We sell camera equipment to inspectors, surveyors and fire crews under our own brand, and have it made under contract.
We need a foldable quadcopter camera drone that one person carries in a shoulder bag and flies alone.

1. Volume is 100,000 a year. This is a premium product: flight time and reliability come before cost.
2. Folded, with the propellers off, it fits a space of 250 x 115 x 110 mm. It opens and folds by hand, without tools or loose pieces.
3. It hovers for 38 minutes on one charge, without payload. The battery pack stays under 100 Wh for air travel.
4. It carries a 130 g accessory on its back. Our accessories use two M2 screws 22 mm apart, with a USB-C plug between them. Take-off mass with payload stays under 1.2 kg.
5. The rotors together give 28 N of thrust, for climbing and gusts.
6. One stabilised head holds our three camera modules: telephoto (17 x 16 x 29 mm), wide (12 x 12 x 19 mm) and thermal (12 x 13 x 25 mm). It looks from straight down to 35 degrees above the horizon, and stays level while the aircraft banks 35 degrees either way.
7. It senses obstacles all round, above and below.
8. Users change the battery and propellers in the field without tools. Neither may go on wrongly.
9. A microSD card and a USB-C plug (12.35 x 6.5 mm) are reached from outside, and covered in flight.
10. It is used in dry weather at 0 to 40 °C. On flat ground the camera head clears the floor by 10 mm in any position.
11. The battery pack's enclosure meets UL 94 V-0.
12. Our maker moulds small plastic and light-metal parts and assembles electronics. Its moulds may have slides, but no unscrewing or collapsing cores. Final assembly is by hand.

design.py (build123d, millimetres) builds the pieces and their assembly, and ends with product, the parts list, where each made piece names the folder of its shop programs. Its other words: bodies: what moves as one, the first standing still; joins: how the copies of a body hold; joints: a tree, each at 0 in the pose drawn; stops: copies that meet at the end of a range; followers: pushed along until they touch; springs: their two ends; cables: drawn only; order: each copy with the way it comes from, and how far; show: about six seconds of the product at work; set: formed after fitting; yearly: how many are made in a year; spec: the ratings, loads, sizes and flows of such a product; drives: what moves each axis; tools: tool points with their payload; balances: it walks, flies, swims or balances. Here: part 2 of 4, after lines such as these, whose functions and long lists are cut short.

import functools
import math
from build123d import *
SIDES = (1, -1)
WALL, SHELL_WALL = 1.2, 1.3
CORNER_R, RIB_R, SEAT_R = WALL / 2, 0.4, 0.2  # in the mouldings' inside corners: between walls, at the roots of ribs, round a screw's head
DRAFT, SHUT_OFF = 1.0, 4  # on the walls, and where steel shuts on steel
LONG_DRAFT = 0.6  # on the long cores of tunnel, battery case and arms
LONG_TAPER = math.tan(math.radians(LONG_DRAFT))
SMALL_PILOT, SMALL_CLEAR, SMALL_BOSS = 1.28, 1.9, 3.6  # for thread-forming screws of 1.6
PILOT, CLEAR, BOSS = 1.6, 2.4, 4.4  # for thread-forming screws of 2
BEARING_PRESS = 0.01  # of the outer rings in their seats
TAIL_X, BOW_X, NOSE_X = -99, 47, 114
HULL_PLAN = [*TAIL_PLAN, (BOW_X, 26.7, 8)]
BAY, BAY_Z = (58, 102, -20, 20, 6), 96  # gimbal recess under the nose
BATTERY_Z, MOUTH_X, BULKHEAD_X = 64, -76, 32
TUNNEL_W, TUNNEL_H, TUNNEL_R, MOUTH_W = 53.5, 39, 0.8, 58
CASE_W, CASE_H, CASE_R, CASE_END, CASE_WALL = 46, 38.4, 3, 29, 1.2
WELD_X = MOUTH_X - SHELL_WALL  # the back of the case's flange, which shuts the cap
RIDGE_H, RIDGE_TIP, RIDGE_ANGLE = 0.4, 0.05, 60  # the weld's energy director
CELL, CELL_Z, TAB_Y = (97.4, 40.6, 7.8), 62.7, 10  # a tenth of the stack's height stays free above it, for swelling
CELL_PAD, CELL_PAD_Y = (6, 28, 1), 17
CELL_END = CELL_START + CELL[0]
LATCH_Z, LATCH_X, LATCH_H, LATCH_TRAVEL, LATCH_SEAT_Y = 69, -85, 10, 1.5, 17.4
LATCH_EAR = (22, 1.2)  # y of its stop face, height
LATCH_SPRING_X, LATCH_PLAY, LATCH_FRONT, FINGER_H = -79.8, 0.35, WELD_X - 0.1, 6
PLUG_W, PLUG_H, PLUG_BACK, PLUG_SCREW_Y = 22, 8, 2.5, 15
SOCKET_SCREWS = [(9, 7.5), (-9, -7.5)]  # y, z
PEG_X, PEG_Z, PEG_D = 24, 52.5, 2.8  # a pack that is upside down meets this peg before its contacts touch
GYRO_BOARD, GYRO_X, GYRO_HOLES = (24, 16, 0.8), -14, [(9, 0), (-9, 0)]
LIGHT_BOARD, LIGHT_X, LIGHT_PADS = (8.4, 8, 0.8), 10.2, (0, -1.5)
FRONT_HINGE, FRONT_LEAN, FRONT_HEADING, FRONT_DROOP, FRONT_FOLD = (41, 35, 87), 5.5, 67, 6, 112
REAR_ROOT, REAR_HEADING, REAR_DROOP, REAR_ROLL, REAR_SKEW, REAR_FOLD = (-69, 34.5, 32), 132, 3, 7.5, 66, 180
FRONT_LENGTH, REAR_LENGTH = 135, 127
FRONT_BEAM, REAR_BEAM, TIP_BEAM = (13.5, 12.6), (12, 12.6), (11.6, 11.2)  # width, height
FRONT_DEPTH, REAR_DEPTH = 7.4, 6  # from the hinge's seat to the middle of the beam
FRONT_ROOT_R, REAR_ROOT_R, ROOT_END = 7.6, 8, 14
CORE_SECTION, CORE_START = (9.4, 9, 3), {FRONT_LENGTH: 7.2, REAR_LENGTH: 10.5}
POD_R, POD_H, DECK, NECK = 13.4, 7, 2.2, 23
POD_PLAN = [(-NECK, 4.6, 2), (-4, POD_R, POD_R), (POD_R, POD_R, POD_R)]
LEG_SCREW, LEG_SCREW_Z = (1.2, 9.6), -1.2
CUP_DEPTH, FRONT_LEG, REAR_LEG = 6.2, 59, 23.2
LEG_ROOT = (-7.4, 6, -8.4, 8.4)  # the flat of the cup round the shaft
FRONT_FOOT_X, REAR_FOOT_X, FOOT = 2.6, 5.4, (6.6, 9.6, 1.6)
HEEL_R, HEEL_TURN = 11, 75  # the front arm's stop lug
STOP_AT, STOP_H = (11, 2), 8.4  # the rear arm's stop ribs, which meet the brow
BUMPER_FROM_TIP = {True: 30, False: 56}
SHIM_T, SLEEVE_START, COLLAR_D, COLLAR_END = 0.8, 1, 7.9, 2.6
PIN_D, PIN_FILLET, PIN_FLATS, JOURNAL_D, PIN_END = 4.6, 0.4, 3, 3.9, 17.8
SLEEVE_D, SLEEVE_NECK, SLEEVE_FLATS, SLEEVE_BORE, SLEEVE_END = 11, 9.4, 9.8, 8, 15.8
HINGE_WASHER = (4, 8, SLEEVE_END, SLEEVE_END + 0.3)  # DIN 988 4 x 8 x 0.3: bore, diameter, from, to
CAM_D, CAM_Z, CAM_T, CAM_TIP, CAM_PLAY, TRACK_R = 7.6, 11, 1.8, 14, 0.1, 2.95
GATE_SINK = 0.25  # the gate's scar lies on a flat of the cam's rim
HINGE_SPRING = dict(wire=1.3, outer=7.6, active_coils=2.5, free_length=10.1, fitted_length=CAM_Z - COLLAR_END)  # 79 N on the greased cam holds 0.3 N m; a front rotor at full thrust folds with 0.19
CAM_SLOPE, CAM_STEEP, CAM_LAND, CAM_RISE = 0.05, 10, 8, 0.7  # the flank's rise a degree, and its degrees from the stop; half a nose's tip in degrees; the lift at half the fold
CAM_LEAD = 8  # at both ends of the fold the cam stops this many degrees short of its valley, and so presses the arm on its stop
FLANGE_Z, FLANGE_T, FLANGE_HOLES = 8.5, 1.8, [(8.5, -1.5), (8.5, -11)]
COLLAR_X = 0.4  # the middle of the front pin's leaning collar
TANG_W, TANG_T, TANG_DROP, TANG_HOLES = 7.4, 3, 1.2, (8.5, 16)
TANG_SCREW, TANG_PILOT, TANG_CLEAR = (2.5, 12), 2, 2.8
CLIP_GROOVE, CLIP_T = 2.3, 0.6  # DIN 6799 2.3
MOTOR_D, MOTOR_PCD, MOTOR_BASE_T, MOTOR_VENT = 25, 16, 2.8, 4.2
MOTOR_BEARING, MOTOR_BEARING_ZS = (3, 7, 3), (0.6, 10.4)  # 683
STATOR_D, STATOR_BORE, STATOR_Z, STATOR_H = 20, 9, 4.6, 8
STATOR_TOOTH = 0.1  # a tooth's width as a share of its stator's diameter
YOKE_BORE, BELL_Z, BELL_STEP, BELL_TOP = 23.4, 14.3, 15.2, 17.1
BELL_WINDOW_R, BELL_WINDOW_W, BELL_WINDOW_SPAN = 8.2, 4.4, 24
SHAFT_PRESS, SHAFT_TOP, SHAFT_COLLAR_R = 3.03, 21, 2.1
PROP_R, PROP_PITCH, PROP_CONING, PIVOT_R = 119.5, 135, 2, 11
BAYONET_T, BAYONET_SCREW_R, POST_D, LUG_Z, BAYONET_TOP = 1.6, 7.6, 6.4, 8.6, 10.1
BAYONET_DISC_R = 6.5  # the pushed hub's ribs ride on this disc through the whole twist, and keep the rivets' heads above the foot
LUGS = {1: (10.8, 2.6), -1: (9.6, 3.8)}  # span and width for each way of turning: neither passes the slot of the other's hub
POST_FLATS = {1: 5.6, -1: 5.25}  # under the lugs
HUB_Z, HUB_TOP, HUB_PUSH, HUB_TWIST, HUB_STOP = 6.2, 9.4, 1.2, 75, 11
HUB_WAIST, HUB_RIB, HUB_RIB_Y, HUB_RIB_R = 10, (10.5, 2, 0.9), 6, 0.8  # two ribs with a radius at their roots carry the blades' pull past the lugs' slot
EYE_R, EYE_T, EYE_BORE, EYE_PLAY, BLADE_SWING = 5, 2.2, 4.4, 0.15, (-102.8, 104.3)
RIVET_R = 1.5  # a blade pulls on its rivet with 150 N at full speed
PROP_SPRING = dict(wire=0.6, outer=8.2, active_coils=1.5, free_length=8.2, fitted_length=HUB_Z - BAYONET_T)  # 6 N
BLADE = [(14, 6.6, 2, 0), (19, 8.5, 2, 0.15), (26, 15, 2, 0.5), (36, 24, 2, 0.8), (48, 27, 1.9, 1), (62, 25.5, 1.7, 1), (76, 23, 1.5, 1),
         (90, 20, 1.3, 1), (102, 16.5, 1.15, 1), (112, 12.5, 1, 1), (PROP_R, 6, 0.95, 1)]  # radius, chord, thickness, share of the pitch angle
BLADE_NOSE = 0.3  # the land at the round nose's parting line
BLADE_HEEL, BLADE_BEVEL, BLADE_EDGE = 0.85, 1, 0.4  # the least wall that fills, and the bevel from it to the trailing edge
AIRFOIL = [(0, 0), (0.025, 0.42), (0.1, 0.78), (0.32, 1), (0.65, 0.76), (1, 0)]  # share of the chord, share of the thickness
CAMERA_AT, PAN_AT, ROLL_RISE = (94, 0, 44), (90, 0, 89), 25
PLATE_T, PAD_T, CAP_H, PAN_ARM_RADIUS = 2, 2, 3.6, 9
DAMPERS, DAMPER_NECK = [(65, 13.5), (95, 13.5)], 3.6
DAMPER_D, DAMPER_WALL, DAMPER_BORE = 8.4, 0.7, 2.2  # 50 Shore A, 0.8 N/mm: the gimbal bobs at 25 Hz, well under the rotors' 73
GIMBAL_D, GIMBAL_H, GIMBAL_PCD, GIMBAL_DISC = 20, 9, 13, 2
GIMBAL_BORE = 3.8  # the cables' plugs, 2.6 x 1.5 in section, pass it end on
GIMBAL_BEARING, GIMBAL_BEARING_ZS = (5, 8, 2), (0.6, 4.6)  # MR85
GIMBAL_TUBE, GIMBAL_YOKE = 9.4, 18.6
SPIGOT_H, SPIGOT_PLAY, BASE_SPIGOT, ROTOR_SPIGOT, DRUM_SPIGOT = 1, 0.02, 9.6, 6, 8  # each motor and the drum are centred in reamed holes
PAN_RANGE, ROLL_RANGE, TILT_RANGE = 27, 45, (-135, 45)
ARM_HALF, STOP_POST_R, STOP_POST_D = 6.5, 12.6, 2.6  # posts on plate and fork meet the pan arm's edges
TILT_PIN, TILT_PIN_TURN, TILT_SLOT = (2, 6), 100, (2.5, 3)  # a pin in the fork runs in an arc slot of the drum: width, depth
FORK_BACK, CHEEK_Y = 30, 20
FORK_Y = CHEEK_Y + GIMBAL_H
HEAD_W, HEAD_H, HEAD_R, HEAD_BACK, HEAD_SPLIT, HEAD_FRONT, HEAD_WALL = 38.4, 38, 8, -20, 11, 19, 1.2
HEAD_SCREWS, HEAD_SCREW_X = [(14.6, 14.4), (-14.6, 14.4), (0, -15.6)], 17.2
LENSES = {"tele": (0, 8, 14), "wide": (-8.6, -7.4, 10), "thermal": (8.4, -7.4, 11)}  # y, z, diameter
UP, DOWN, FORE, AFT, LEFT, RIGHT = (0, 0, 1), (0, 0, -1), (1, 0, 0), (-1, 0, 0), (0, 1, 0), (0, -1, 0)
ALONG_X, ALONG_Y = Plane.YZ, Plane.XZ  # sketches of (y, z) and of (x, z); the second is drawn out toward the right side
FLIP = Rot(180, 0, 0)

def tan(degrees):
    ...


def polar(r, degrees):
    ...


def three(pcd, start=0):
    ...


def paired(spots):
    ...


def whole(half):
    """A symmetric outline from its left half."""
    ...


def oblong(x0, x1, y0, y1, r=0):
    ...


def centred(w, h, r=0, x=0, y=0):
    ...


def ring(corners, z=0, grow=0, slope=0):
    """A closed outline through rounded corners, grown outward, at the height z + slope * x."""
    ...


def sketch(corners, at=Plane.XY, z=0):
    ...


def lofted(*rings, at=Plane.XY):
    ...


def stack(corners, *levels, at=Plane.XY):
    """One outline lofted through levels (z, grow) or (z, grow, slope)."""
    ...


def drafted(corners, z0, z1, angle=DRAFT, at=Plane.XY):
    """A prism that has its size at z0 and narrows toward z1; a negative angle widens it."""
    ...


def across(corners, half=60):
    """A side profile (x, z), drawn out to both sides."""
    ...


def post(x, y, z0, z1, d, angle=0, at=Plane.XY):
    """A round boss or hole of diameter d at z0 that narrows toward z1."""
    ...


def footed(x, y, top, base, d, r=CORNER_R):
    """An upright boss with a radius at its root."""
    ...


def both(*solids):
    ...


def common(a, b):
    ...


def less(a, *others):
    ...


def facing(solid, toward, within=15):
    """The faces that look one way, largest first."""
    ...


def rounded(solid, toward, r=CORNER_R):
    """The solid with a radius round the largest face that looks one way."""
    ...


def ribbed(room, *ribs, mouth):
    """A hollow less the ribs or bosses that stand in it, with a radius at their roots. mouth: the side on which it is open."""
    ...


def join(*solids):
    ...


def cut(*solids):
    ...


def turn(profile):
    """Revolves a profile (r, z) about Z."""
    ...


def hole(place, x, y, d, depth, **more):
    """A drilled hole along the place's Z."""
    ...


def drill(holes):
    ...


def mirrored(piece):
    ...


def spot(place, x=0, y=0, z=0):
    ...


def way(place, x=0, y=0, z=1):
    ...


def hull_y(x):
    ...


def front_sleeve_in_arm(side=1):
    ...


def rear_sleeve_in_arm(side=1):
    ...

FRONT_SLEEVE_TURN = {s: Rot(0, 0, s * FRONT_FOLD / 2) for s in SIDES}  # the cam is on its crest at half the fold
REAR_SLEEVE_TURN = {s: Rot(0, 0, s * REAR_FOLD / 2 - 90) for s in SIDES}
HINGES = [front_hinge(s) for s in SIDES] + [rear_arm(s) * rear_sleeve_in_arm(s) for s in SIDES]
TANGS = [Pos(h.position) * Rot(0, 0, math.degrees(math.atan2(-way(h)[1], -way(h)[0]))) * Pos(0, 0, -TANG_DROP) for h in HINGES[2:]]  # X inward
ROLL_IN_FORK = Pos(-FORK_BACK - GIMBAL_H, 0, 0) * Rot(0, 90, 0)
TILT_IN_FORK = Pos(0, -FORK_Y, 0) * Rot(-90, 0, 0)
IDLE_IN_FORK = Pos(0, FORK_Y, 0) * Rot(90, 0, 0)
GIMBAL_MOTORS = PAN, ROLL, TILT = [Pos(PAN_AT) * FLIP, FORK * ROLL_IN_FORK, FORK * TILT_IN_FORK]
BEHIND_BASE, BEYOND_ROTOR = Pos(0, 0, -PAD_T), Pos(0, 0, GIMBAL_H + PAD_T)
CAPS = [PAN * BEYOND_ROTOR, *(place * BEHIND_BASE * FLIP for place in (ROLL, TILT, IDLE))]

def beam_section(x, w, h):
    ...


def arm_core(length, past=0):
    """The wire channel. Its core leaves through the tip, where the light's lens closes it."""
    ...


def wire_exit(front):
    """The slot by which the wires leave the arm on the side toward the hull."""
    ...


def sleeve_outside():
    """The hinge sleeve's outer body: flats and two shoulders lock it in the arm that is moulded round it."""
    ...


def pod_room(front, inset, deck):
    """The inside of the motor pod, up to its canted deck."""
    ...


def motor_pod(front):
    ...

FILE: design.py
def arm_beam(front):
    """Beam, motor pod and bumper, as one solid."""
    length, root = (FRONT_LENGTH, FRONT_BEAM) if front else (REAR_LENGTH, REAR_BEAM)
    tip = Pos(length, 0, 0)
    x, side = length - BUMPER_FROM_TIP[front], 1 if front else -1
    with BuildPart() as beam:
        join(lofted(beam_section(1, *root), beam_section(length - NECK + 5, *TIP_BEAM), at=ALONG_X))
        cut(tip * drafted(oblong(-NECK - 0.15, 20, -20, 20), 0, -10, -DRAFT), tip * pod_room(front, WALL - 0.2, DECK - 0.2))
        join(tip * motor_pod(front))
        join(stack([(x - 6, side * 5), (x - 2, side * 8.8, 1.5), (x + 2, side * 8.8, 1.5), (x + 6, side * 5)], (-1.2, -0.2), (0, 0), (1.2, -0.2)))
    return beam.part


@functools.cache
def make_front_arm_left():
    seat = Plane(front_sleeve_in_arm())
    with BuildPart() as arm:
        turn([(0, -9), (FRONT_ROOT_R - 0.2, -9), (FRONT_ROOT_R, 0), (FRONT_ROOT_R - 0.2, 9), (0, 9)])
        join(drafted(oblong(6, HEEL_R, -1.6, 1.6, 0.5), 0, 9, DRAFT, Plane(Pos(-0.5, 0, 0) * Rot(0, 0, -HEEL_TURN))))
        add(post(0, 0, SLEEVE_START, ROOT_END, 40, at=seat), mode=Mode.INTERSECT)
        join(arm_beam(True))
        cut(post(0, 0, ROOT_END, 20, 13.4, -15, seat), seat.location * FRONT_SLEEVE_TURN[1] * sleeve_outside(), arm_core(FRONT_LENGTH), wire_exit(True))
    return arm.part


def make_front_arm_right():
    return mirrored(make_front_arm_left())


@functools.cache
def make_rear_arm_left():
    seat, plan = Plane(rear_sleeve_in_arm()), Plane(Rot(0, 0, -REAR_SKEW) * Pos(-REAR_DEPTH, 0, 0))
    x, y = STOP_AT
    with BuildPart() as arm:
        join(arm_beam(False), post(0, 0, 0, ROOT_END + 1, 2 * REAR_ROOT_R, at=seat))
        for up in SIDES:
            rib = across([(2, up * 5), (2, up * 7.4), (x - 1.5, up * STOP_H), (x + 1.5, up * STOP_H), (x + 14, up * 5)])
            join(common(rib, drafted(oblong(2, 30, y - 1.3, y + 1.1), up * 4, up * 10, 2)))
        # End faces of the barrel
        cut(stack(oblong(-12, SLEEVE_START, -12, 12), (-10, 0.12), (0, 0), (10, 0.12), at=plan))
        cut(stack([(ROOT_END, -12), (ROOT_END, 6.8), (ROOT_END + 6, 9), (ROOT_END + 6, -12)], (-10, 0.12), (0, 0), (10, 0.12), at=plan))
        cut(seat.location * REAR_SLEEVE_TURN[1] * sleeve_outside(), arm_core(REAR_LENGTH), wire_exit(False))
    return arm.part


def make_rear_arm_right():
    return mirrored(make_rear_arm_left())


def leg_shaft(length, foot_x, width, inset=0):
    """Tapers from the pod's rim to the foot; a gusset leads into the arm."""
    w, d, _ = FOOT
    back = lambda z: foot_x - w / 2 - (length + z) * tan(DRAFT)
    rows = [(-3, back(-3) - 9, POD_R - 0.75, width), (-CUP_DEPTH - 1.5, back(-8) - 3, POD_R - 1, width - 0.2), (-CUP_DEPTH - 4, back(-10) - 0.9, POD_R - 1.2, width - 0.5), (-CUP_DEPTH - 8, back(-CUP_DEPTH - 8), POD_R - 1.6, width - 1.2)]
    rings = [ring([(x0, -b / 2, 3), (x1, -b / 2, 5.2), (x1, b / 2, 5.2), (x0, b / 2, 3)], z + inset * 0.6, -inset) for z, x0, x1, b in rows]
    return lofted(*rings, ring(centred(w, d, 2.4, foot_x), -length, -inset))


def leg_cup(inset=WALL):
    return stack(whole(POD_PLAN), (1 if inset else 0, -inset), (-3 + inset / 4, -0.2 - inset), (-5.2 + inset * 0.6, -1.1 - inset * 0.8), (inset - CUP_DEPTH, -2.8 - inset / 3))


def leg_room(length, foot_x, width, inset=WALL):
    return leg_cup(inset).fuse(leg_shaft(length, foot_x, width, inset))


def leg_notches():
    """The cradle of the lens, and the way in for the wires."""
    return [drafted(centred(*CORE_SECTION), LIGHT_X - 1, POD_R + 1, 0, ALONG_X), post(0, 0, -NECK - 1, -NECK + 3, 6, at=ALONG_X)]


def leg_root(length, foot_x, width):
    """The radius between the shaft and the cup's flat underside."""
    with BuildPart() as root:
        join(drafted(centred(60, 40), -CUP_DEPTH, 0, 0))
        join(leg_shaft(length, foot_x, width))
        fillet(root.edges(Select.NEW), CORNER_R)
    return common(root.part, drafted(oblong(*LEG_ROOT), WALL / 2 - CUP_DEPTH, -1 - CUP_DEPTH, 3))


def leg(length, foot_x, width):
    with BuildPart() as piece:
        join(leg_room(length, foot_x, width, 0), leg_root(length, foot_x, width))
        cut(less(leg_cup(), *both(footed(*LEG_SCREW, 0, WALL - CUP_DEPTH, 5.8))), leg_shaft(length, foot_x, width, WALL))
        cut(*both(rounded(post(*LEG_SCREW, LEG_SCREW_Z, -12, 3.5, -DRAFT), UP, SEAT_R), post(*LEG_SCREW, -3, 1, SMALL_CLEAR)))
        cut(*leg_notches())
    return piece.part


FRONT_LEG_SIZES, REAR_LEG_SIZES = (FRONT_LEG, FRONT_FOOT_X, 15.2), (REAR_LEG, REAR_FOOT_X, 13)


def make_front_leg():
    return leg(*FRONT_LEG_SIZES)


def make_rear_leg():
    return leg(*REAR_LEG_SIZES)


def make_foot():
    w, d, h = FOOT
    with BuildPart() as foot:
        with BuildSketch():
            RectangleRounded(w, d, 2.4)
        extrude(amount=-h)
        fillet(foot.edges().group_by(Axis.Z)[0], 1.2)
        # The plug is squeezed into the leg, and its bead spreads where the bore widens
        join(stack(centred(w - 2 * WALL, d - 2 * WALL, 1.2), (0, 0.12), (2.4, 0.3), (3.2, -0.2)))
    return foot.part


def make_light_lens():
    w, h, r = CORE_SECTION
    with BuildPart() as lens:
        with BuildSketch():
            RectangleRounded(w - 0.12, h - 0.12, r)
        extrude(amount=2.8)
        fillet(lens.edges().group_by(Axis.Z)[-1], 1)
        cut(drafted(centred(w - 2.4, h - 2.4, r - 1.2), 0, 1.6))
    return lens.part


# ---------------------------------------------------------------- Arm hinges

def pin_shank(start):
    """Collar, filleted shank, two flats for the cam, journal, and the clip's groove."""
    r, journal, groove, step, clip = PIN_D / 2, JOURNAL_D / 2, CLIP_GROOVE / 2, CAM_Z + CAM_T, HINGE_WASHER[3]
    profile = [(0, start), (COLLAR_D / 2, start), (COLLAR_D / 2, COLLAR_END - 0.3), (COLLAR_D / 2 - 0.3, COLLAR_END), (r, COLLAR_END, PIN_FILLET), (r, step - 0.2), (journal, step), (journal, clip), (groove, clip),
               (groove, clip + CLIP_T + 0.05), (journal, clip + CLIP_T + 0.05), (journal, PIN_END - 0.5), (groove, PIN_END), (0, PIN_END)]
    flats = [drafted(centred(6, 2, 0, 0, side * (PIN_FLATS / 2 + 1)), CAM_Z - CAM_RISE - 0.3, PIN_END + 1, 0) for side in SIDES]
    return less(Solid.revolve(sketch(profile, Plane.XZ), 360, Axis.Z).rotate(Axis.Z, 25), *flats)


def make_front_pin_left():
    (x, y0), (_, y1) = FLANGE_HOLES
    with BuildPart() as pin:
        join(Rot(0, FRONT_LEAN, 0) * FLIP * pin_shank(-FLANGE_Z - 0.8))
        extrude(sketch([(-4.4, 4.2, 4.5), (-4.4, -5, 3), (x - 2, y1 - 3, 2.5), (x + 3, y1 - 3, 2.5), (x + 3, y0 + 4.2, 2.5)], z=FLANGE_Z), FLANGE_T, dir=(0, 0, 1))
        cut(*(post(u, v, FLANGE_Z - 1, FLANGE_Z + FLANGE_T + 1, CLEAR) for u, v in FLANGE_HOLES), post(COLLAR_X, 0, FLANGE_Z + FLANGE_T, 0, 4.6, 2))
    return pin.part


def make_front_pin_right():
    return mirrored(make_front_pin_left())


def make_rear_pin_left():
    seat = Plane(TANGS[0].inverse() * HINGES[2])
    with BuildPart() as pin:
        join(seat * pin_shank(-2.8), post(0, 0, -0.6, 0, SLEEVE_NECK + 0.8, at=seat))
        extrude(sketch(whole([(1.5, TANG_W / 2, 0), (TANG_HOLES[1] + 3.4, TANG_W / 2, 3)])), TANG_T / 2, both=True)
        with Locations(*((x, 0) for x in TANG_HOLES)):
            Hole(TANG_CLEAR / 2)
    return pin.part


def make_rear_pin_right():
    return mirrored(make_rear_pin_left())


def ramp(rows, r0, r1, base):
    """A face cam's helical track between two radii, through rows (degrees, z)."""
    rows = [(a + (b - a) * k / n, z + (next_z - z) * k / n) for (a, z), (b, next_z) in zip(rows, rows[1:]) for n in [math.ceil((b - a) / 30)] for k in range(n)] + rows[-1:]
    return lofted(*(Rot(0, 0, angle) * (Plane.XZ * ring([(r0, base), (r1, base), (r1, z), (r0, z)])) for angle, z in rows))


def two_tracks(rows, base, middle, gap=0):
    """One ramp on the outer track, and the same opposite on the inner: neither repeats within a turn, so that a fold may be half a turn with a lead at each end."""
    rows = sorted({(side * angle, z) for angle, z in rows for side in SIDES})
    track = ramp(rows, 1.2, SLEEVE_NECK / 2, base)
    return [less(track.rotate(Axis.Z, middle), post(0, 0, 0, PIN_END, 2 * (TRACK_R + gap))), common(track.rotate(Axis.Z, middle + 180), post(0, 0, 0, PIN_END, 2 * (TRACK_R - gap)))]


def make_hinge_cam():
    root = CAM_Z + CAM_T - 0.2
    with BuildPart() as cam:
        join(drafted(centred(CAM_D - 2 * GATE_SINK, 10), CAM_Z, CAM_Z + CAM_T, 0), *two_tracks([(CAM_LAND, CAM_TIP), (CAM_LAND + (CAM_TIP - root) / CAM_SLOPE, root)], root - 0.5, 90, 0.08))
        add(post(0, 0, 0, PIN_END, CAM_D), mode=Mode.INTERSECT)
        with BuildSketch():
            Circle((PIN_D + CAM_PLAY) / 2)
            Rectangle(6, PIN_FLATS + CAM_PLAY, mode=Mode.INTERSECT)
        extrude(amount=PIN_END, mode=Mode.SUBTRACT)
    return cam.part


def sleeve(fold, crest):
    """From the crest at half the fold its floor falls gently toward both ends, and then steeply."""
    seated, floor = fold / 2 - CAM_LAND, CAM_TIP + CAM_LEAD * CAM_SLOPE
    rows = [(0, CAM_TIP - CAM_RISE), *((seated + angle, CAM_TIP + angle * CAM_SLOPE) for angle in (-CAM_STEEP, CAM_STEEP))]
    bore = [(0, 0), (SLEEVE_BORE / 2 + 0.25, 0), (SLEEVE_BORE / 2 + 0.25, SLEEVE_START), (SLEEVE_BORE / 2, SLEEVE_START + 0.3), (SLEEVE_BORE / 2, 3), (SLEEVE_BORE / 2 - 0.12, floor), (0, floor)]
    with BuildPart() as piece:
        join(sleeve_outside())
        cut(Solid.revolve(sketch(bore, Plane.XZ), 360, Axis.Z))
        join(*(common(track, post(0, 0, 0, PIN_END, SLEEVE_BORE + 0.4)) for track in two_tracks(rows, floor + 0.5, crest, -0.01)))
        cut(post(0, 0, 0, 20, JOURNAL_D + 0.06))
    return piece.part


@functools.cache
def make_front_sleeve():
    return sleeve(FRONT_FOLD, 90)


def make_rear_sleeve():
    return sleeve(REAR_FOLD, 180)


def make_hinge_shim():
    with BuildPart() as shim:
        with BuildSketch():
            Circle(SLEEVE_NECK / 2 + 0.5)
            Circle(COLLAR_D / 2 + 0.1, mode=Mode.SUBTRACT)
        extrude(amount=SHIM_T)
    return shim.part


def make_hinge_cover():
    r = SLEEVE_NECK / 2 + 0.05
    with BuildPart() as cover:
        turn([(r + 0.3, ROOT_END), (6.4, ROOT_END), (6.1, PIN_END + 1.3, 1.6), (0, PIN_END + 1.3), (0, PIN_END + 0.3), (r - 0.3, PIN_END + 0.3), (r, SLEEVE_END + 0.2), (r, ROOT_END + 0.3)])
    return cover.part


def coil(wire, outer, fitted_length, **_):
    with BuildPart() as spring:
        with BuildSketch():
            Circle(outer / 2)
            Circle(outer / 2 - wire, mode=Mode.SUBTRACT)
        extrude(amount=fitted_length)
    return spring.part


def make_hinge_spring():
    return coil(**HINGE_SPRING)


# ---------------------------------------------------------------- Rotor motors

def tube(bore, d, z0, z1):
    return [(bore / 2, z0), (d / 2, z0), (d / 2, z1), (bore / 2, z1)]


def bearing_tube(bearing, zs, top, lead=0.3, bottom=0):
    """The inside of a motor base, from the top down: two bearing seats with a shoulder between them."""
    (_, d, width), (low, high) = bearing, zs
    r = (d - BEARING_PRESS) / 2
    return [(r + lead, top), (r, top - lead), (r, high), (d / 2 - 0.4, high), (d / 2 - 0.4, low + width), (r, low + width), (r, bottom + lead), (r + lead, bottom)]


MOTOR_TUBE_TOP = MOTOR_BEARING_ZS[1] + MOTOR_BEARING[2]
MOTOR_BASE_OUTSIDE = [(MOTOR_D / 2 - 0.3, 0), (MOTOR_D / 2, 0.3), (MOTOR_D / 2, MOTOR_BASE_T - 0.3), (MOTOR_D / 2 - 0.3, MOTOR_BASE_T), (5.2, MOTOR_BASE_T), (5.2, STATOR_Z),
                      (STATOR_BORE / 2 - 0.02, STATOR_Z), (STATOR_BORE / 2 - 0.02, MOTOR_TUBE_TOP - 0.3), (STATOR_BORE / 2 - 0.32, MOTOR_TUBE_TOP)]
MOTOR_BASE_INSIDE = bearing_tube(MOTOR_BEARING, MOTOR_BEARING_ZS, MOTOR_TUBE_TOP)
BELL_OUTSIDE = [(YOKE_BORE / 2 - 0.32, BELL_Z), (YOKE_BORE / 2 - 0.02, BELL_Z + 0.3), (YOKE_BORE / 2 - 0.02, BELL_STEP), (MOTOR_D / 2, BELL_STEP), (MOTOR_D / 2, BELL_TOP - 0.8), (MOTOR_D / 2 - 0.8, BELL_TOP)]
MOTOR_VENTS, BELL_WINDOWS = three(MOTOR_PCD + 1, 60), (45, 135, 225, 315)
MOTOR_WASHER = (3.05, 4.5, 0.1, MOTOR_BEARING_ZS[0])  # bore, diameter, from, to: a wave washer, squeezed from 0.8, takes up the stack and preloads the inner rings
SHAFT_R, SHAFT_END, SHAFT_CLIP_Z = MOTOR_BEARING[0] / 2, -1.5, MOTOR_WASHER[2] - CLIP_T


def make_motor_base():
    with BuildPart() as base:
        turn(MOTOR_BASE_OUTSIDE + MOTOR_BASE_INSIDE)
        with Locations(*three(MOTOR_PCD)):
            Hole(1)
        with Locations(*MOTOR_VENTS):
            Hole(MOTOR_VENT / 2)
    return base.part


def make_bell_cap():
    with BuildPart() as cap:
        turn([(SHAFT_R, BELL_Z + 0.3), (SHAFT_R + 0.3, BELL_Z), *BELL_OUTSIDE, (SHAFT_R, BELL_TOP)])
        with BuildSketch():
            for angle in BELL_WINDOWS:
                SlotArc(Edge.make_circle(BELL_WINDOW_R, start_angle=angle - BELL_WINDOW_SPAN / 2, end_angle=angle + BELL_WINDOW_SPAN / 2), BELL_WINDOW_W)
        extrude(amount=BELL_TOP, mode=Mode.SUBTRACT)
        with Locations(*paired([(0, BAYONET_SCREW_R)])):
            Hole(1, BELL_TOP + 1)
    return cap.part


def shaft_profile():
    r, seat = SHAFT_R, SHAFT_PRESS / 2
    groove = [(r, SHAFT_CLIP_Z), (CLIP_GROOVE / 2, SHAFT_CLIP_Z), (CLIP_GROOVE / 2, SHAFT_CLIP_Z + CLIP_T + 0.05), (r, SHAFT_CLIP_Z + CLIP_T + 0.05)]
    return [(0, SHAFT_END), (r - 0.3, SHAFT_END), (r, SHAFT_END + 0.3), *groove, (r, MOTOR_TUBE_TOP), (SHAFT_COLLAR_R, MOTOR_TUBE_TOP), (SHAFT_COLLAR_R, BELL_Z), (seat, BELL_Z),
            (seat, SHAFT_TOP - 0.3), (seat - 0.3, SHAFT_TOP), (0, SHAFT_TOP)]


def make_motor_shaft():
    with BuildPart() as shaft:
        turn(shaft_profile())
    return shaft.part


def stator(bore, d, z, h, winding):
    """Twelve wound teeth on a laminated hub."""
    hub, shoe, tooth = bore / 2 + 0.9, d / 2 - 0.7, STATOR_TOOTH * d / 2
    with BuildPart() as piece:
        turn([(bore / 2 + 0.3, z), (hub, z), (hub, z + h), (bore / 2, z + h), (bore / 2, z + 0.3)])
        with BuildSketch(Plane.XY.offset(z)):
            with PolarLocations(0, 12):
                Polygon((hub - 0.3, -tooth), (shoe, -tooth), (shoe, -d / 10), (d, -d / 10), (d, d / 10), (shoe, d / 10), (shoe, tooth), (hub - 0.3, tooth), align=None)
            Circle(d / 2, mode=Mode.INTERSECT)
        extrude(amount=h)
        with BuildSketch(Plane.XY.offset(z - winding)):
            with PolarLocations(0, 12):
                Polygon((hub + 0.2, -hub / 4.5), (shoe - 0.2, -shoe / 4.5), (shoe - 0.2, shoe / 4.5), (hub + 0.2, hub / 4.5), align=None)
        extrude(amount=h + 2 * winding)
    return piece.part


def magnet_ring(d, bore, z0, z1, gap_d, z, h):
    """A steel yoke with fourteen magnets."""
    with BuildPart() as piece:
        turn([*tube(bore, d, z0, z1)[:3], (bore / 2 + 0.2, z1), (bore / 2, z1 - 0.2)])
        with BuildSketch(Plane.XY.offset(z)):
            with PolarLocations(bore / 2, 14):
                Rectangle(4, gap_d / 5.5)
            Circle(bore / 2 + 0.2, mode=Mode.INTERSECT)
            Circle(gap_d / 2, mode=Mode.SUBTRACT)
        extrude(amount=h)
    return piece.part


def make_motor_stator():
    return stator(STATOR_BORE, STATOR_D, STATOR_Z, STATOR_H, 1)


def make_motor_magnet_ring():
    return magnet_ring(MOTOR_D, YOKE_BORE, MOTOR_BASE_T + 0.7, BELL_STEP, STATOR_D + 0.6, STATOR_Z, STATOR_H)


def plain_ring(bore, d, z0, z1, chamfered=0):
    with BuildPart() as piece:
        turn(tube(bore, d, z0, z1))
        if chamfered:
            chamfer(piece.edges().filter_by(GeomType.CIRCLE), chamfered)
    return piece.part


def make_bearing_inner(size=MOTOR_BEARING):
    bore, d, width = size
    return plain_ring(bore, bore + (d - bore) * 0.32, 0, width, 0.1)


def make_bearing_outer(size=MOTOR_BEARING):
    bore, d, width = size
    inner, shield = bore / 2 + (d - bore) * 0.16 + 0.02, d / 2 - 0.55
    with BuildPart() as outer:
        turn([(inner, 0.3), (shield, 0.3), (shield, 0), (d / 2 - 0.1, 0), (d / 2, 0.1), (d / 2, width - 0.1), (d / 2 - 0.1, width), (shield, width), (shield, width - 0.3), (inner, width - 0.3)])
    return outer.part


def make_clip():
    with BuildPart() as clip:
        with BuildSketch():
            Circle(3)
            Circle(CLIP_GROOVE / 2, mode=Mode.SUBTRACT)
            Polygon((0, -0.8), (3.2, -1.6), (3.2, 1.6), (0, 0.8), align=None, mode=Mode.SUBTRACT)
        extrude(amount=CLIP_T)
    return clip.part


# ---------------------------------------------------------------- Propellers

def lug_windows(hand):
    """Openings in the bayonet's foot, under its lugs; their sides lean, as the mould's halves shut there."""
    half, flat = LUGS[hand][1] / 2, POST_FLATS[hand] / 2

    def outline(z):
        lean = 0.05 + (LUG_Z - z) * tan(SHUT_OFF)
        return ring(oblong(flat - (LUG_Z - z) * tan(DRAFT), 8 + lean, -half - lean, half + lean), z)

    return [lofted(outline(-1), outline(LUG_Z)).rotate(Axis.Z, angle) for angle in (0, 180)]


def bayonet(hand):
    with BuildPart() as piece:
        with BuildSketch():
            SlotCenterToCenter(2 * BAYONET_SCREW_R, 6, rotation=90)
            Circle(BAYONET_DISC_R)
        extrude(amount=BAYONET_T)
        turn([(0, 0), (POST_D / 2 + 0.1, 0), (POST_D / 2, BAYONET_TOP - 0.4), (POST_D / 2 - 0.4, BAYONET_TOP), (0, BAYONET_TOP)])
        cut(*lug_windows(hand))
        join(drafted(centred(*LUGS[hand], 0.6), LUG_Z, BAYONET_TOP, 3))
        cut(post(0, 0, 0, BAYONET_TOP, SHAFT_PRESS + 0.12, -LONG_DRAFT))
        with Locations(*((x, y, BAYONET_T) for x, y in paired([(0, BAYONET_SCREW_R)]))):
            CounterSinkHole(1.1, 2.25, counter_sink_angle=90)
    return piece.part


def make_bayonet_ccw():
    return bayonet(1)


def make_bayonet_cw():
    return bayonet(-1)


def propeller_hub(hand):
    """Pushed down over the lugs and twisted against its way of turning, so that the motor drives the lugs onto two stops; the spring then lifts two pockets onto them."""
    span, width = LUGS[hand]
    with BuildPart() as hub:
        with BuildSketch(Plane.XY.offset(HUB_Z)):
            add(sketch(whole([(-PIVOT_R - 4.6, 4.2, 4.2), (0, HUB_WAIST, 8), (PIVOT_R + 4.6, 4.2, 4.2)])))
        extrude(amount=HUB_TOP - HUB_Z)
        fillet(hub.edges().group_by(Axis.Z)[-1], 0.8)
        join(*both(drafted(centred(*HUB_RIB, 0, HUB_RIB_Y), HUB_Z, BAYONET_T + HUB_PUSH)))  # stops of the push, and of the folded blades
        fillet(facing(hub.part, DOWN)[0].inner_wires().edges(), HUB_RIB_R)
        stop = drafted(centred(2.6, 1.6, 0.4, POST_D / 2 + 1.4, hand * (width / 2 + 0.95)), HUB_TOP, HUB_STOP)
        join(stop, stop.rotate(Axis.Z, 180))
        with BuildSketch():
            Circle(POST_D / 2 + 0.15)
            with GridLocations(2 * PIVOT_R, 1, 2, 1):
                Circle(RIVET_R + 0.05)
        extrude(amount=HUB_STOP, mode=Mode.SUBTRACT)
        cut(stack(centred(span + 0.5, width + 0.5, 0.6), (0, 0.1), (HUB_Z, 0), (HUB_STOP, 0.07)).rotate(Axis.Z, -hand * HUB_TWIST))
        with BuildSketch(Plane.XY.offset(LUG_Z)):
            RectangleRounded(span + 0.4, width + 0.2, 0.6)
        extrude(amount=HUB_STOP - LUG_Z, mode=Mode.SUBTRACT)
    return hub.part


def make_hub_ccw():
    return propeller_hub(1)


def make_hub_cw():
    return propeller_hub(-1)


def blade_point(row, along, lift=0):
    """A point of a blade's section: along runs from the leading edge (0) to the trailing edge (1), lift from the camber line."""
    radius, chord, _, share = row
    angle = share * math.atan(PROP_PITCH / (2 * math.pi * radius))
    sweep = 5 * (radius / PROP_R) ** 5
    u, v = (0.5 - 0.13 * share - along) * chord, 0.16 * share * chord * (along * (1 - along) - 0.2) + lift
    return Vector(radius - PIVOT_R, u * math.cos(angle) - v * math.sin(angle) - sweep, u * math.sin(angle) + v * math.cos(angle) + max(radius - BLADE[1][0], 0) * tan(PROP_CONING))

def blade_section(row):
    _, chord, thickness, _ = row
    heel, crest = 1 - BLADE_BEVEL / chord, max(AIRFOIL, key=lambda point: point[1])[0]
    depth = lambda along, full: full * thickness + (1 - full) * (BLADE_NOSE if along < crest else BLADE_HEEL)
    upper, lower = ([blade_point(row, along * heel, up * depth(along, full) / 2) for along, full in AIRFOIL] for up in SIDES)
    spline = lambda points: Edge.make_spline(points, parameters=[math.sqrt(along) for along, _ in AIRFOIL])
    tail = Wire.make_polygon([upper[-1], *(blade_point(row, 1, up * BLADE_EDGE / 2) for up in SIDES), lower[-1]], close=False)
    return Face(Wire([spline(upper), *tail.edges(), spline(lower), Edge.make_line(lower[0], upper[0])]))


def make_blade_ccw():
    sections = [blade_section(row) for row in BLADE]
    with BuildPart() as blade:
        loft(sections)
        Cylinder(EYE_R, EYE_T)
        Hole(EYE_BORE / 2)
    return blade.part


def make_blade_cw():
    return mirrored(make_blade_ccw())


def blade_pin_profile(riveted=True):
    """A shoulder rivet: head under the blade, tail set over the hub."""
    low, shoulder = -EYE_T / 2, EYE_T / 2 + EYE_PLAY
    top = shoulder + HUB_TOP - HUB_Z
    tail = [(RIVET_R, top), (2.2, top), (2, top + 0.6), (0, top + 0.6)] if riveted else [(RIVET_R, top + 1.2), (0, top + 1.2)]
    return [(0, low - 0.9), (3.1, low - 0.9), (3.4, low - 0.6), (3.4, low), (EYE_BORE / 2 - 0.1, low), (EYE_BORE / 2 - 0.1, shoulder), (RIVET_R, shoulder), *tail]


def make_blade_pin(riveted=True):
    with BuildPart() as pin:
        turn(blade_pin_profile(riveted))
    return pin.part


def make_propeller_spring():
    return coil(**PROP_SPRING)


# ---------------------------------------------------------------- Gimbal

GIMBAL_TUBE_TOP, GIMBAL_ROTOR_Z = GIMBAL_BEARING_ZS[1] + GIMBAL_BEARING[2], GIMBAL_H - GIMBAL_DISC
GIMBAL_SHAFT_R = GIMBAL_BEARING[0] / 2


def spigot(d, face, up):
    """From its root on a face to its chamfered end."""
    r = (d - SPIGOT_PLAY) / 2
    return [(r, face), (r, face + up * (SPIGOT_H - 0.3)), (r - 0.2, face + up * SPIGOT_H)]


GIMBAL_BASE_OUTSIDE = [*spigot(BASE_SPIGOT, 0, -1)[::-1], (GIMBAL_D / 2 - 0.3, 0), (GIMBAL_D / 2, 0.3), (GIMBAL_D / 2, GIMBAL_DISC), (5.3, GIMBAL_DISC), (5.3, 3.2), (GIMBAL_TUBE / 2 - 0.02, 3.2),
                       (GIMBAL_TUBE / 2 - 0.02, GIMBAL_TUBE_TOP - 0.2), (GIMBAL_TUBE / 2 - 0.22, GIMBAL_TUBE_TOP)]
GIMBAL_BASE_INSIDE = bearing_tube(GIMBAL_BEARING, GIMBAL_BEARING_ZS, GIMBAL_TUBE_TOP, 0.2, -SPIGOT_H)
GIMBAL_ROTOR_OUTSIDE = [(GIMBAL_SHAFT_R - 0.2, -SPIGOT_H), (GIMBAL_SHAFT_R, 0.2 - SPIGOT_H), (GIMBAL_SHAFT_R, GIMBAL_TUBE_TOP), (GIMBAL_SHAFT_R + 0.45, GIMBAL_TUBE_TOP), (GIMBAL_SHAFT_R + 0.45, GIMBAL_ROTOR_Z),
                        (GIMBAL_YOKE / 2 - 0.02, GIMBAL_ROTOR_Z), (GIMBAL_YOKE / 2 - 0.02, GIMBAL_ROTOR_Z + 0.9), (GIMBAL_D / 2, GIMBAL_ROTOR_Z + 0.9), (GIMBAL_D / 2, GIMBAL_H - 0.3),
                        (GIMBAL_D / 2 - 0.3, GIMBAL_H), *spigot(ROTOR_SPIGOT, GIMBAL_H, 1)]
GIMBAL_WASHER = (GIMBAL_BEARING[0] + 0.05, 6.4, 0.2, GIMBAL_BEARING_ZS[0])  # bore, diameter, from, to: a wave washer, squeezed from 0.7, preloads the pair of bearings
LOCK_RING = (GIMBAL_BEARING[0] - 0.04, 6.8, -SPIGOT_H, GIMBAL_WASHER[2])
DRUM_GAP, DRUM_FLOOR, DRUM_SEAT_R = SPIGOT_H + 0.4, 1.8, (GIMBAL_BEARING[1] - BEARING_PRESS) / 2
DRUM_OUTSIDE = [(GIMBAL_D / 2 - 0.5, DRUM_GAP), (GIMBAL_D / 2, DRUM_GAP + 0.5), (GIMBAL_D / 2, GIMBAL_H - 0.3), (GIMBAL_D / 2 - 0.3, GIMBAL_H), *spigot(DRUM_SPIGOT, GIMBAL_H, 1)]
DRUM_INSIDE = [(3.3, GIMBAL_H + SPIGOT_H), (3.3, DRUM_GAP + 2), (DRUM_SEAT_R, DRUM_GAP + 2), (DRUM_SEAT_R, DRUM_GAP + 0.3), (4.3, DRUM_GAP)]
# The idle bearing floats along the stub
STUB_SEAT = 6
STUB_OUTSIDE = [(4, -PAD_T - 0.8), (4, -PAD_T), (STUB_SEAT / 2 + 0.02, -PAD_T), (STUB_SEAT / 2 + 0.02, 0.2), (STUB_SEAT / 2 - 0.1, 0.5), (GIMBAL_SHAFT_R, 0.5), (GIMBAL_SHAFT_R, DRUM_GAP + 2.5), (GIMBAL_SHAFT_R - 0.3, DRUM_GAP + 2.8)]
LEAD_HOLE, LEAD_AT = 3.2, (-7.2, 0)
TILT_PIN_AT = polar(GIMBAL_PCD / 2, TILT_PIN_TURN)
TILT_SLOT_ENDS = [TILT_PIN_TURN - ROLL_RISE - tilt + end * math.degrees((TILT_SLOT[0] - TILT_PIN[0]) / GIMBAL_PCD) for tilt, end in zip(TILT_RANGE[::-1], SIDES)]


def make_gimbal_motor_base():
    with BuildPart() as base:
        turn(GIMBAL_BASE_OUTSIDE + GIMBAL_BASE_INSIDE)
        with Locations(*three(GIMBAL_PCD)):
            Hole(0.8)
        with Locations(LEAD_AT):
            Hole(LEAD_HOLE / 2)
    return base.part


def make_gimbal_rotor():
    with BuildPart() as rotor:
        turn([(GIMBAL_BORE / 2, GIMBAL_ROTOR_OUTSIDE[0][1]), *GIMBAL_ROTOR_OUTSIDE, (GIMBAL_BORE / 2, GIMBAL_H + SPIGOT_H)])
        with Locations(*three(GIMBAL_PCD)):
            Hole(0.8)
    return rotor.part


def make_lock_ring():
    return plain_ring(*LOCK_RING)


def make_gimbal_stator():
    return stator(GIMBAL_TUBE, 16, 3.2, 2.6, 0.6)


def make_gimbal_magnet_ring():
    return magnet_ring(GIMBAL_D, GIMBAL_YOKE, GIMBAL_DISC + 0.5, GIMBAL_ROTOR_Z + 0.9, 16.5, 3, 3)


def make_tilt_drum():
    """Carries the idle tilt bearing, and balances the tilt motor about the roll axis."""
    with BuildPart() as drum:
        turn(DRUM_OUTSIDE + DRUM_INSIDE)
        cut(*(s for x, y in three(GIMBAL_PCD, 60) for s in (post(x, y, 0, GIMBAL_H - DRUM_FLOOR, 3.5), post(x, y, 0, GIMBAL_H, 1.8))))
        with BuildSketch(Plane.XY.offset(DRUM_GAP)):
            SlotArc(Edge.make_circle(GIMBAL_PCD / 2, start_angle=TILT_SLOT_ENDS[0], end_angle=TILT_SLOT_ENDS[1]), TILT_SLOT[0])
        extrude(amount=TILT_SLOT[1], mode=Mode.SUBTRACT)
    return drum.part


def make_tilt_stub():
    with BuildPart() as stub:
        turn([(GIMBAL_BORE / 2, STUB_OUTSIDE[0][1]), *STUB_OUTSIDE, (GIMBAL_BORE / 2, STUB_OUTSIDE[-1][1])])
    return stub.part


def make_dowel(d, length):
    with BuildPart() as dowel:
        turn([(0, 0), (0.4 * d, 0), (d / 2, 0.1 * d), (d / 2, length - 0.1 * d), (0.4 * d, length), (0, length)])
    return dowel.part


def reamed(place, d, x=0, y=0, depth=PAD_T):
    return hole(place, x, y, round(d - 0.2, 1), depth + 1 + 0.3 * d, ream=d)


def pad_holes(place, base=True):
    """Three screws, the seat of a spigot, and under a motor's base its own lead."""
    return [hole(place, x, y, 1.8, PAD_T + 1) for x, y in three(GIMBAL_PCD)] + [reamed(place, BASE_SPIGOT if base else ROTOR_SPIGOT)] + [hole(place, *LEAD_AT, LEAD_HOLE, PAD_T + 1.3)] * base


def machined(casting, holes):
    with BuildPart() as piece:
        add(casting)
        drill(holes)
    return piece.part


PLATE_HOLES = pad_holes(PAN * BEHIND_BASE)
PAN_ARM_HOLES = pad_holes(PAN * Pos(0, 0, GIMBAL_H), False) + pad_holes(ROLL * BEHIND_BASE) + [hole(ROLL * BEHIND_BASE, -15.6, 0, 5, PAD_T + 2.8)]
# The two seats of the tilt axis are reamed in line from the motor's side
FORK_HOLES = [*pad_holes(ROLL_IN_FORK * Pos(0, 0, GIMBAL_H), False), *pad_holes(TILT_IN_FORK * BEHIND_BASE), reamed(IDLE_IN_FORK * FLIP, STUB_SEAT), reamed(IDLE_IN_FORK * BEHIND_BASE, TILT_PIN[0] - 0.02, *TILT_PIN_AT),
              *(hole(place * BEHIND_BASE, -13.6, 0, 4.5, PAD_T + 2.6) for place in (TILT_IN_FORK, IDLE_IN_FORK))]


def stop_posts(reach, root, tip):
    """Two posts round a motor's axis, which the pan arm meets at the ends of its swing; the arm leaves along -X."""
    x, y = polar(STOP_POST_R, 180 - reach - math.degrees(math.asin((ARM_HALF + STOP_POST_D / 2 + 0.02) / STOP_POST_R)))
    return both(post(x, y, tip, root, STOP_POST_D, -1.5))


def gimbal_plate_casting():
    (x0, y), (x1, _) = DAMPERS
    z = PAN_AT[2]
    with BuildPart() as plate:
        join(drafted(whole([(x0 - 4, y + 4, 4), (x0 + 4, y + 4, 3), (x0 + 7, 11, 3), (x1 - 17, 11, 3), (x1 - 13, y + 4, 3), (x1 + 4.6, y + 4, 4)]), z, z + PLATE_T, 2))
        cut(drafted(oblong(x0 + 1, x0 + 13, -5.5, 5.5, 2), z, z + PLATE_T, 3), *(post(u, v, z, z + PLATE_T, DAMPER_NECK + 0.2, 3) for u, v in paired(DAMPERS)))
        join(*(PAN * stop for stop in stop_posts(PAN_RANGE, -0.5, GIMBAL_H + PAD_T - 0.4)))
    return plate.part


def make_gimbal_plate():
    return machined(gimbal_plate_casting(), PLATE_HOLES)


def damper_ball(inset=0):
    """The ball's outline (r, z) from the plate to the frame."""
    gap, r = BAY_Z - PAN_AT[2] - PLATE_T, DAMPER_D / 2 - inset
    return [(2.4 - inset / 6, inset), (r, 0.6 + 0.72 * inset, 2.2 - inset), (r, gap - 0.6 - 0.72 * inset, 2.2 - inset), (2.4 - inset / 6, gap - inset)]


def make_damper():
    """A hollow ball with a neck and a head at each end; Z from the top of the gimbal plate."""
    gap, neck, bore = BAY_Z - PAN_AT[2] - PLATE_T, DAMPER_NECK / 2, DAMPER_BORE / 2
    low, high = -PLATE_T, gap + WALL
    with BuildPart() as damper:
        turn([(bore, low - 1.3), (neck, low - 1.3), (2.6, low - 0.4), (2.6, low), (neck, low), (neck, 0), *damper_ball(), (neck, gap), (neck, high), (2.6, high), (2.6, high + 0.4),
              (neck, high + 1.3), (bore, high + 1.3), (bore, gap - DAMPER_WALL), *damper_ball(DAMPER_WALL)[::-1], (bore, DAMPER_WALL)])
    return damper.part


def channel(place, half, inward, outward):
    """A gimbal arm's section: a web between two flanges, which guard the cables."""
    t, flange = PAD_T / 2 - 0.2, 1.5
    side = lambda reach: [(half - flange, math.copysign(t, reach)), (half - flange + 0.25, reach), (half - 0.3, reach)] if abs(reach) > t else [(half - 0.5, math.copysign(t, reach))]
    right = [*side(-inward), (half, 0), *side(outward)[::-1]]
    return place * ring([*right, *((-u, v) for u, v in reversed(right))])


def pan_arm_line():
    """The middle of the pan arm's web in (x, z): pan pad, knee, roll pad."""
    (x0, _, z0), (x2, _, z2) = spot(PAN, z=GIMBAL_H + PAD_T / 2), spot(ROLL, z=-PAD_T / 2)
    return (x0, z0), (x2 + (z0 - z2) * tan(ROLL_RISE), z0), (x2, z2)


def pan_arm_casting():
    (x0, z0), (knee, _), _ = pan_arm_line()
    bend, radius = 90 - ROLL_RISE, PAN_ARM_RADIUS
    start = knee + radius * tan(bend / 2)
    section = Face(channel(Plane((start, 0, z0), (0, 1, 0), (1, 0, 0)), ARM_HALF, 3, 3))
    axis = Axis((start, 0, z0 - radius), (0, -1, 0))
    lower = section.rotate(axis, bend)
    with BuildPart() as arm:
        extrude(section, x0 - start - 6, dir=(1, 0, 0))
        revolve(section, axis, bend)
        extrude(lower, (lower.center() - Vector(spot(ROLL, z=-PAD_T / 2))).length - 6, dir=way(ROLL, 1, 0, 0))
        # The flanges run out before the motors and their caps
        for place in (PAN * Pos(0, 0, GIMBAL_H) * FLIP, CAPS[0], ROLL, CAPS[1]):
            cut(place * across([(5, -0.1), (-10.3, -0.1), (-18, 2.8), (5, 2.8)]))
        join(post(0, 0, GIMBAL_H, GIMBAL_H + PAD_T, GIMBAL_D, at=Plane(PAN)), post(0, 0, -PAD_T, -0.25, GIMBAL_D, at=Plane(ROLL)), post(0, 0, -0.25, 0, GIMBAL_D, 70, Plane(ROLL)))
    return arm.part


def make_pan_arm():
    return machined(pan_arm_casting(), PAN_ARM_HOLES)


FORK_BEND, FORK_RADIUS, FORK_STOCK = 82, 15, 0.3
FORK_STRAIGHT = FORK_Y + PAD_T / 2 - FORK_RADIUS - 1


def fork_wedge():
    """The space beyond the left tilt pad's inner face, as cast."""
    return drafted([(-19, FORK_Y - FORK_STOCK - 0.5), (13, FORK_Y - FORK_STOCK), (13, 60), (-19, 60)], -13, 13, 0)


def fork_casting():
    web_x = PAD_T / 2 - FORK_BACK
    section = Face(channel(Plane((web_x, FORK_STRAIGHT, 0), (0, 0, 1), (0, -1, 0)), ARM_HALF, 3, 0))
    axis = Axis((web_x + FORK_RADIUS, FORK_STRAIGHT, 0), (0, 0, -1))
    with BuildPart() as fork:
        extrude(section, FORK_STRAIGHT, dir=(0, -1, 0))
        revolve(section, axis, FORK_BEND)
        extrude(section.rotate(axis, FORK_BEND), 9.2, dir=(*polar(1, 90 - FORK_BEND), 0))
        cut(drafted([(0, FORK_Y + 0.1), (-10.5, FORK_Y - 0.9), (-13, FORK_Y - 5), (0, FORK_Y - 5)], -10, 10, 0))
        cut(drafted([(web_x + 0.9, -1), (web_x + 0.9, 8), (web_x + 4, 12), (web_x + 4, -1)], -10, 10, 0))
        # The tilt pads are cast with stock and draft on their inner faces
        wedge = fork_wedge()
        join(common(post(0, 0, -PAD_T, 2, GIMBAL_D, at=Plane(IDLE_IN_FORK)), wedge), common(drafted([(-17, 20), (-17, FORK_Y - 0.6), (-14, FORK_Y + 0.1), (-5, FORK_Y + 1.3), (-5, 20)], -6.48, 6.48, 0), wedge))
        mirror(about=Plane.XZ)
        join(post(0, 0, -FORK_BACK, PAD_T - FORK_BACK, GIMBAL_D, at=ALONG_X))
        join(*(ROLL_IN_FORK * stop for stop in stop_posts(ROLL_RANGE, GIMBAL_H + 0.6, 0.4 - PAD_T)))
    return fork.part


FORK_CUTTER, FORK_CUT_X = 10, -11


def make_fork():
    with BuildPart() as fork:
        add(fork_casting())
        cut(drafted(oblong(FORK_CUT_X, 12, -FORK_Y, FORK_Y), -12, 12, 0))
        drill(FORK_HOLES)
    return fork.part


def make_gimbal_cap():
    r = GIMBAL_D / 2
    with BuildPart() as cap:
        turn([(r - 1, 0), (r, 0), (r - 0.2, CAP_H, 1.6), (0, CAP_H), (0, CAP_H - 1.1), (r - 1.2, CAP_H - 1.1, 0.7)])
        cut(drafted(oblong(-r - 1, -r + 3, -2.4, 2.4), 0, 2, 3))
    return cap.part


CHEEKS = [place * Pos(0, 0, GIMBAL_H) for place in (TILT_IN_FORK, IDLE_IN_FORK)]
BACKWARD = lambda x, y, z: Pos(x, y, z) * Rot(0, -90, 0)
HEAD_BACK_HOLES = [*(hole(CHEEKS[0], x, y, 1.8, 3.6) for x, y in three(GIMBAL_PCD)), *(hole(CHEEKS[1], x, y, 3.6, 4.2) for x, y in three(GIMBAL_PCD)),
                   reamed(CHEEKS[1], DRUM_SPIGOT, depth=2.5), reamed(CHEEKS[0] * Pos(0, 0, 2.5) * FLIP, ROTOR_SPIGOT, depth=2.5),  # in line, from the drum's side
                   *(hole(CHEEKS[1], x, y, 1.25, 4.6, tap=1.6, tap_depth=3.6) for x, y in three(GIMBAL_PCD, 60)),
                   *(hole(BACKWARD(HEAD_SPLIT, y, z), 0, 0, 1.25, 5.8, tap=1.6, tap_depth=4.6) for y, z in HEAD_SCREWS),
                   *(hole(BACKWARD(GYRO_X, y, z), 0, 0, 1.25, 4.8, tap=1.6, tap_depth=3.8) for y, z in GYRO_HOLES)]
HEAD_FRONT_HOLES = [hole(BACKWARD(HEAD_SCREW_X, y, z), 0, 0, 1.8, 7.2) for y, z in HEAD_SCREWS]


def head_cup(end, edge, inset=0):
    toward = math.copysign(1, end - HEAD_SPLIT)
    depth = abs(end - HEAD_SPLIT) - inset
    body = stack(centred(HEAD_W, HEAD_H, HEAD_R), (HEAD_SPLIT, -inset), (HEAD_SPLIT + toward * depth, -inset - depth * tan(DRAFT)), at=ALONG_X)
    return body.fillet(edge, body.edges().group_by(Axis.X)[-1 if toward > 0 else 0])


def camera_back_casting():
    with BuildPart() as back:
        join(head_cup(HEAD_BACK, 7), *both(post(0, 0, CHEEK_Y, 17.6, GIMBAL_D - 0.4, -3, ALONG_Y)))
        cut(head_cup(HEAD_BACK, 7 - HEAD_WALL, HEAD_WALL))
        for y, z in HEAD_SCREWS:
            outward = Plane(ALONG_X.location * Pos(y, z, 0) * Rot(0, 0, math.degrees(math.atan2(z, y))))
            join(common(drafted(oblong(-2, 8, -2, 2, 1.9), HEAD_SPLIT, HEAD_BACK - 1, -DRAFT, outward), head_cup(HEAD_BACK, 6.5, 0.5)))
        join(*(post(y, z, GYRO_X, HEAD_BACK + 0.5, 3.8, -2, ALONG_X) for y, z in GYRO_HOLES))
        # Cooling ribs
        join(*(drafted(centred(1.4, 20, 0.6, 3.2 * k), HEAD_BACK + 0.2, HEAD_BACK - 0.8, 5, ALONG_X) for k in range(-3, 4)))
    return back.part


def make_camera_back():
    return machined(camera_back_casting(), HEAD_BACK_HOLES)


def camera_front_casting():
    with BuildPart() as front:
        join(head_cup(HEAD_FRONT, 0.8))
        cut(head_cup(HEAD_FRONT, 0.8, HEAD_WALL))
        join(*(post(y, z, HEAD_SPLIT, HEAD_FRONT - 0.6, 5.2, -1.5, ALONG_X) for y, z in HEAD_SCREWS))
        join(*(post(y, z, HEAD_FRONT - 3, HEAD_FRONT - 0.5, d + 2.6, -2, ALONG_X) for y, z, d in LENSES.values()))
        cut(*(post(y, z, HEAD_FRONT, HEAD_SPLIT, d + 0.1, -2, ALONG_X) for y, z, d in LENSES.values()), *(post(y, z, HEAD_SCREW_X, HEAD_FRONT + 1, 3.3, -3, ALONG_X) for y, z in HEAD_SCREWS))
    return front.part


def make_camera_front():
    return machined(camera_front_casting(), HEAD_FRONT_HOLES)


def make_camera_face():
    with BuildPart() as face:
        join(stack(centred(HEAD_W - 2, HEAD_H - 2, HEAD_R - 1), (HEAD_FRONT, 0), (HEAD_FRONT + 0.7, -0.03), (HEAD_FRONT + 1.1, -0.4), at=ALONG_X))
        cut(*(post(y, z, HEAD_FRONT, HEAD_FRONT + 2, d + 0.3, -20, ALONG_X) for y, z, d in LENSES.values()))
    return face.part


def module(w, h, depth, d, reach, bulge=0.4):
    """A bought camera or lamp: its body lies behind z = 0, its lens barrel before it."""
    with BuildPart() as piece:
        with BuildSketch(Plane.XZ):
            with BuildLine():
                Polyline((0, reach + bulge), (0, 0), (d / 2, 0), (d / 2, reach), (d * 0.4, reach))
                RadiusArc((d * 0.4, reach), (0, reach + bulge), -((d * 0.4) ** 2 + bulge ** 2) / (2 * bulge))
            make_face()
        revolve(axis=Axis.Z)
        extrude(sketch(centred(w, h, 1)), depth, dir=(0, 0, -1))
    return piece.part


def make_tele_camera():
    return module(17, 16, 25, LENSES["tele"][2], 3.4)


def make_wide_camera():
    return module(12, 12, 15, LENSES["wide"][2], 3.4)


def make_thermal_camera():
    return module(12, 13, 21, LENSES["thermal"][2], 3.4)


# ---------------------------------------------------------------- Battery

def case_body(inset=0, start=MOUTH_X):
    return stack(centred(CASE_W, CASE_H, CASE_R, 0, BATTERY_Z), *((x, -inset - (x - MOUTH_X) * LONG_TAPER) for x in (start, CASE_END - inset)), at=ALONG_X)


def weld_ridge():
    """The energy director, drawn as moulded: it runs under the middle of the cap's rim, except at the latches, and melts into it."""
    seam = centred(2 * hull_y(MOUTH_X) - 0.1 - WALL, CASE_H - WALL, 0, 0, BATTERY_Z)
    foot = RIDGE_TIP / 2 + RIDGE_H * tan(RIDGE_ANGLE / 2)
    outer, inner = (stack(seam, (WELD_X, out * foot), (WELD_X - RIDGE_H, out * RIDGE_TIP / 2), at=ALONG_X) for out in SIDES)
    return outer.cut(inner, *both(drafted(latch_outline(0.6), MOUTH_X, TAIL_X, 0, ALONG_X))).solids()


def make_battery_case():
    finger_y = TUNNEL_W / 2 - 1.9 - LATCH_TRAVEL
    # The cells' pads stand against four ribs
    ribs = both(*(drafted(oblong(y - CASE_WALL / 2, y + CASE_WALL / 2, BATTERY_Z - CASE_H / 2 + 1.7, CELL_Z + CELL_PAD[1] / 2), CELL_END + CELL_PAD[2], CASE_END - 0.5, -LONG_DRAFT, ALONG_X) for y in (CELL_PAD_Y - 1.8, CELL_PAD_Y + 1.8)))
    with BuildPart() as case:
        join(rounded(case_body(), FORE, CORNER_R + CASE_WALL), drafted(centred(2 * hull_y(MOUTH_X) - 0.1, CASE_H, 0, 0, BATTERY_Z), WELD_X, MOUTH_X, -LONG_DRAFT, ALONG_X))
        # A radius at the root of each wing of the flange
        y, reach = CASE_W / 2 - 0.02, CASE_H / 2 - CASE_R - 0.2
        root = [(MOUTH_X - 0.5, y - 0.5), (MOUTH_X + 1, y - 0.5), (MOUTH_X + 1, y), (MOUTH_X, y, CORNER_R), (MOUTH_X, y + CORNER_R), (MOUTH_X - 0.5, y + CORNER_R)]
        join(*both(drafted(root, BATTERY_Z - reach, BATTERY_Z + reach, 0)))
        room = case_body(CASE_WALL, WELD_X)
        cut(common(ribbed(room, *ribs, mouth=AFT), rounded(room, FORE)))
        cut(*both(drafted(oblong(finger_y, 30, LATCH_Z - FINGER_H / 2 - 0.2, LATCH_Z + FINGER_H / 2 + 0.2), WELD_X, MOUTH_X + 1, -DRAFT, ALONG_X)))
        join(*weld_ridge())
        # The socket's window and screws
        cut(drafted(centred(PLUG_W + 0.2, PLUG_H + 0.2, 0.5, 0, BATTERY_Z), CASE_END + 0.5, CASE_END - 2, -DRAFT, ALONG_X), *(post(y, BATTERY_Z + z, CASE_END - 2, CASE_END + 1, SMALL_CLEAR, at=ALONG_X) for y, z in SOCKET_SCREWS))
        # Well for the frame's peg
        join(post(0, PEG_Z, PEG_X - 0.6 - CASE_WALL, CASE_END - 0.5, PEG_D + 3.8, -3, ALONG_X))
        cut(post(0, PEG_Z, PEG_X - 0.6, CASE_END + 1, PEG_D + 1.8, -3, ALONG_X))
    return case.part


def cap_body(inset=0):
    """The battery's cap continues the tail between the frame's two decks."""
    tail = stack(whole(HULL_PLAN), (40, -inset), (90, -inset))
    return common(tail, stack(centred(56.2, CASE_H, 0, 0, BATTERY_Z), (WELD_X, -inset), (TAIL_X - 1, -inset - (WELD_X - TAIL_X + 1) * LONG_TAPER), at=ALONG_X))


def latch_outline(play=0, travel=0):
    """The left latch seen from the tail, with the two ears that stop it."""
    low, high, (stop, ear) = LATCH_Z - LATCH_H / 2 - play, LATCH_Z + LATCH_H / 2 + play, LATCH_EAR
    inner = LATCH_SEAT_Y + LATCH_TRAVEL - travel
    return [(inner, low - ear), (stop, low - ear), (stop, low), (31, low), (31, high), (stop, high), (stop, high + ear), (inner, high + ear)]
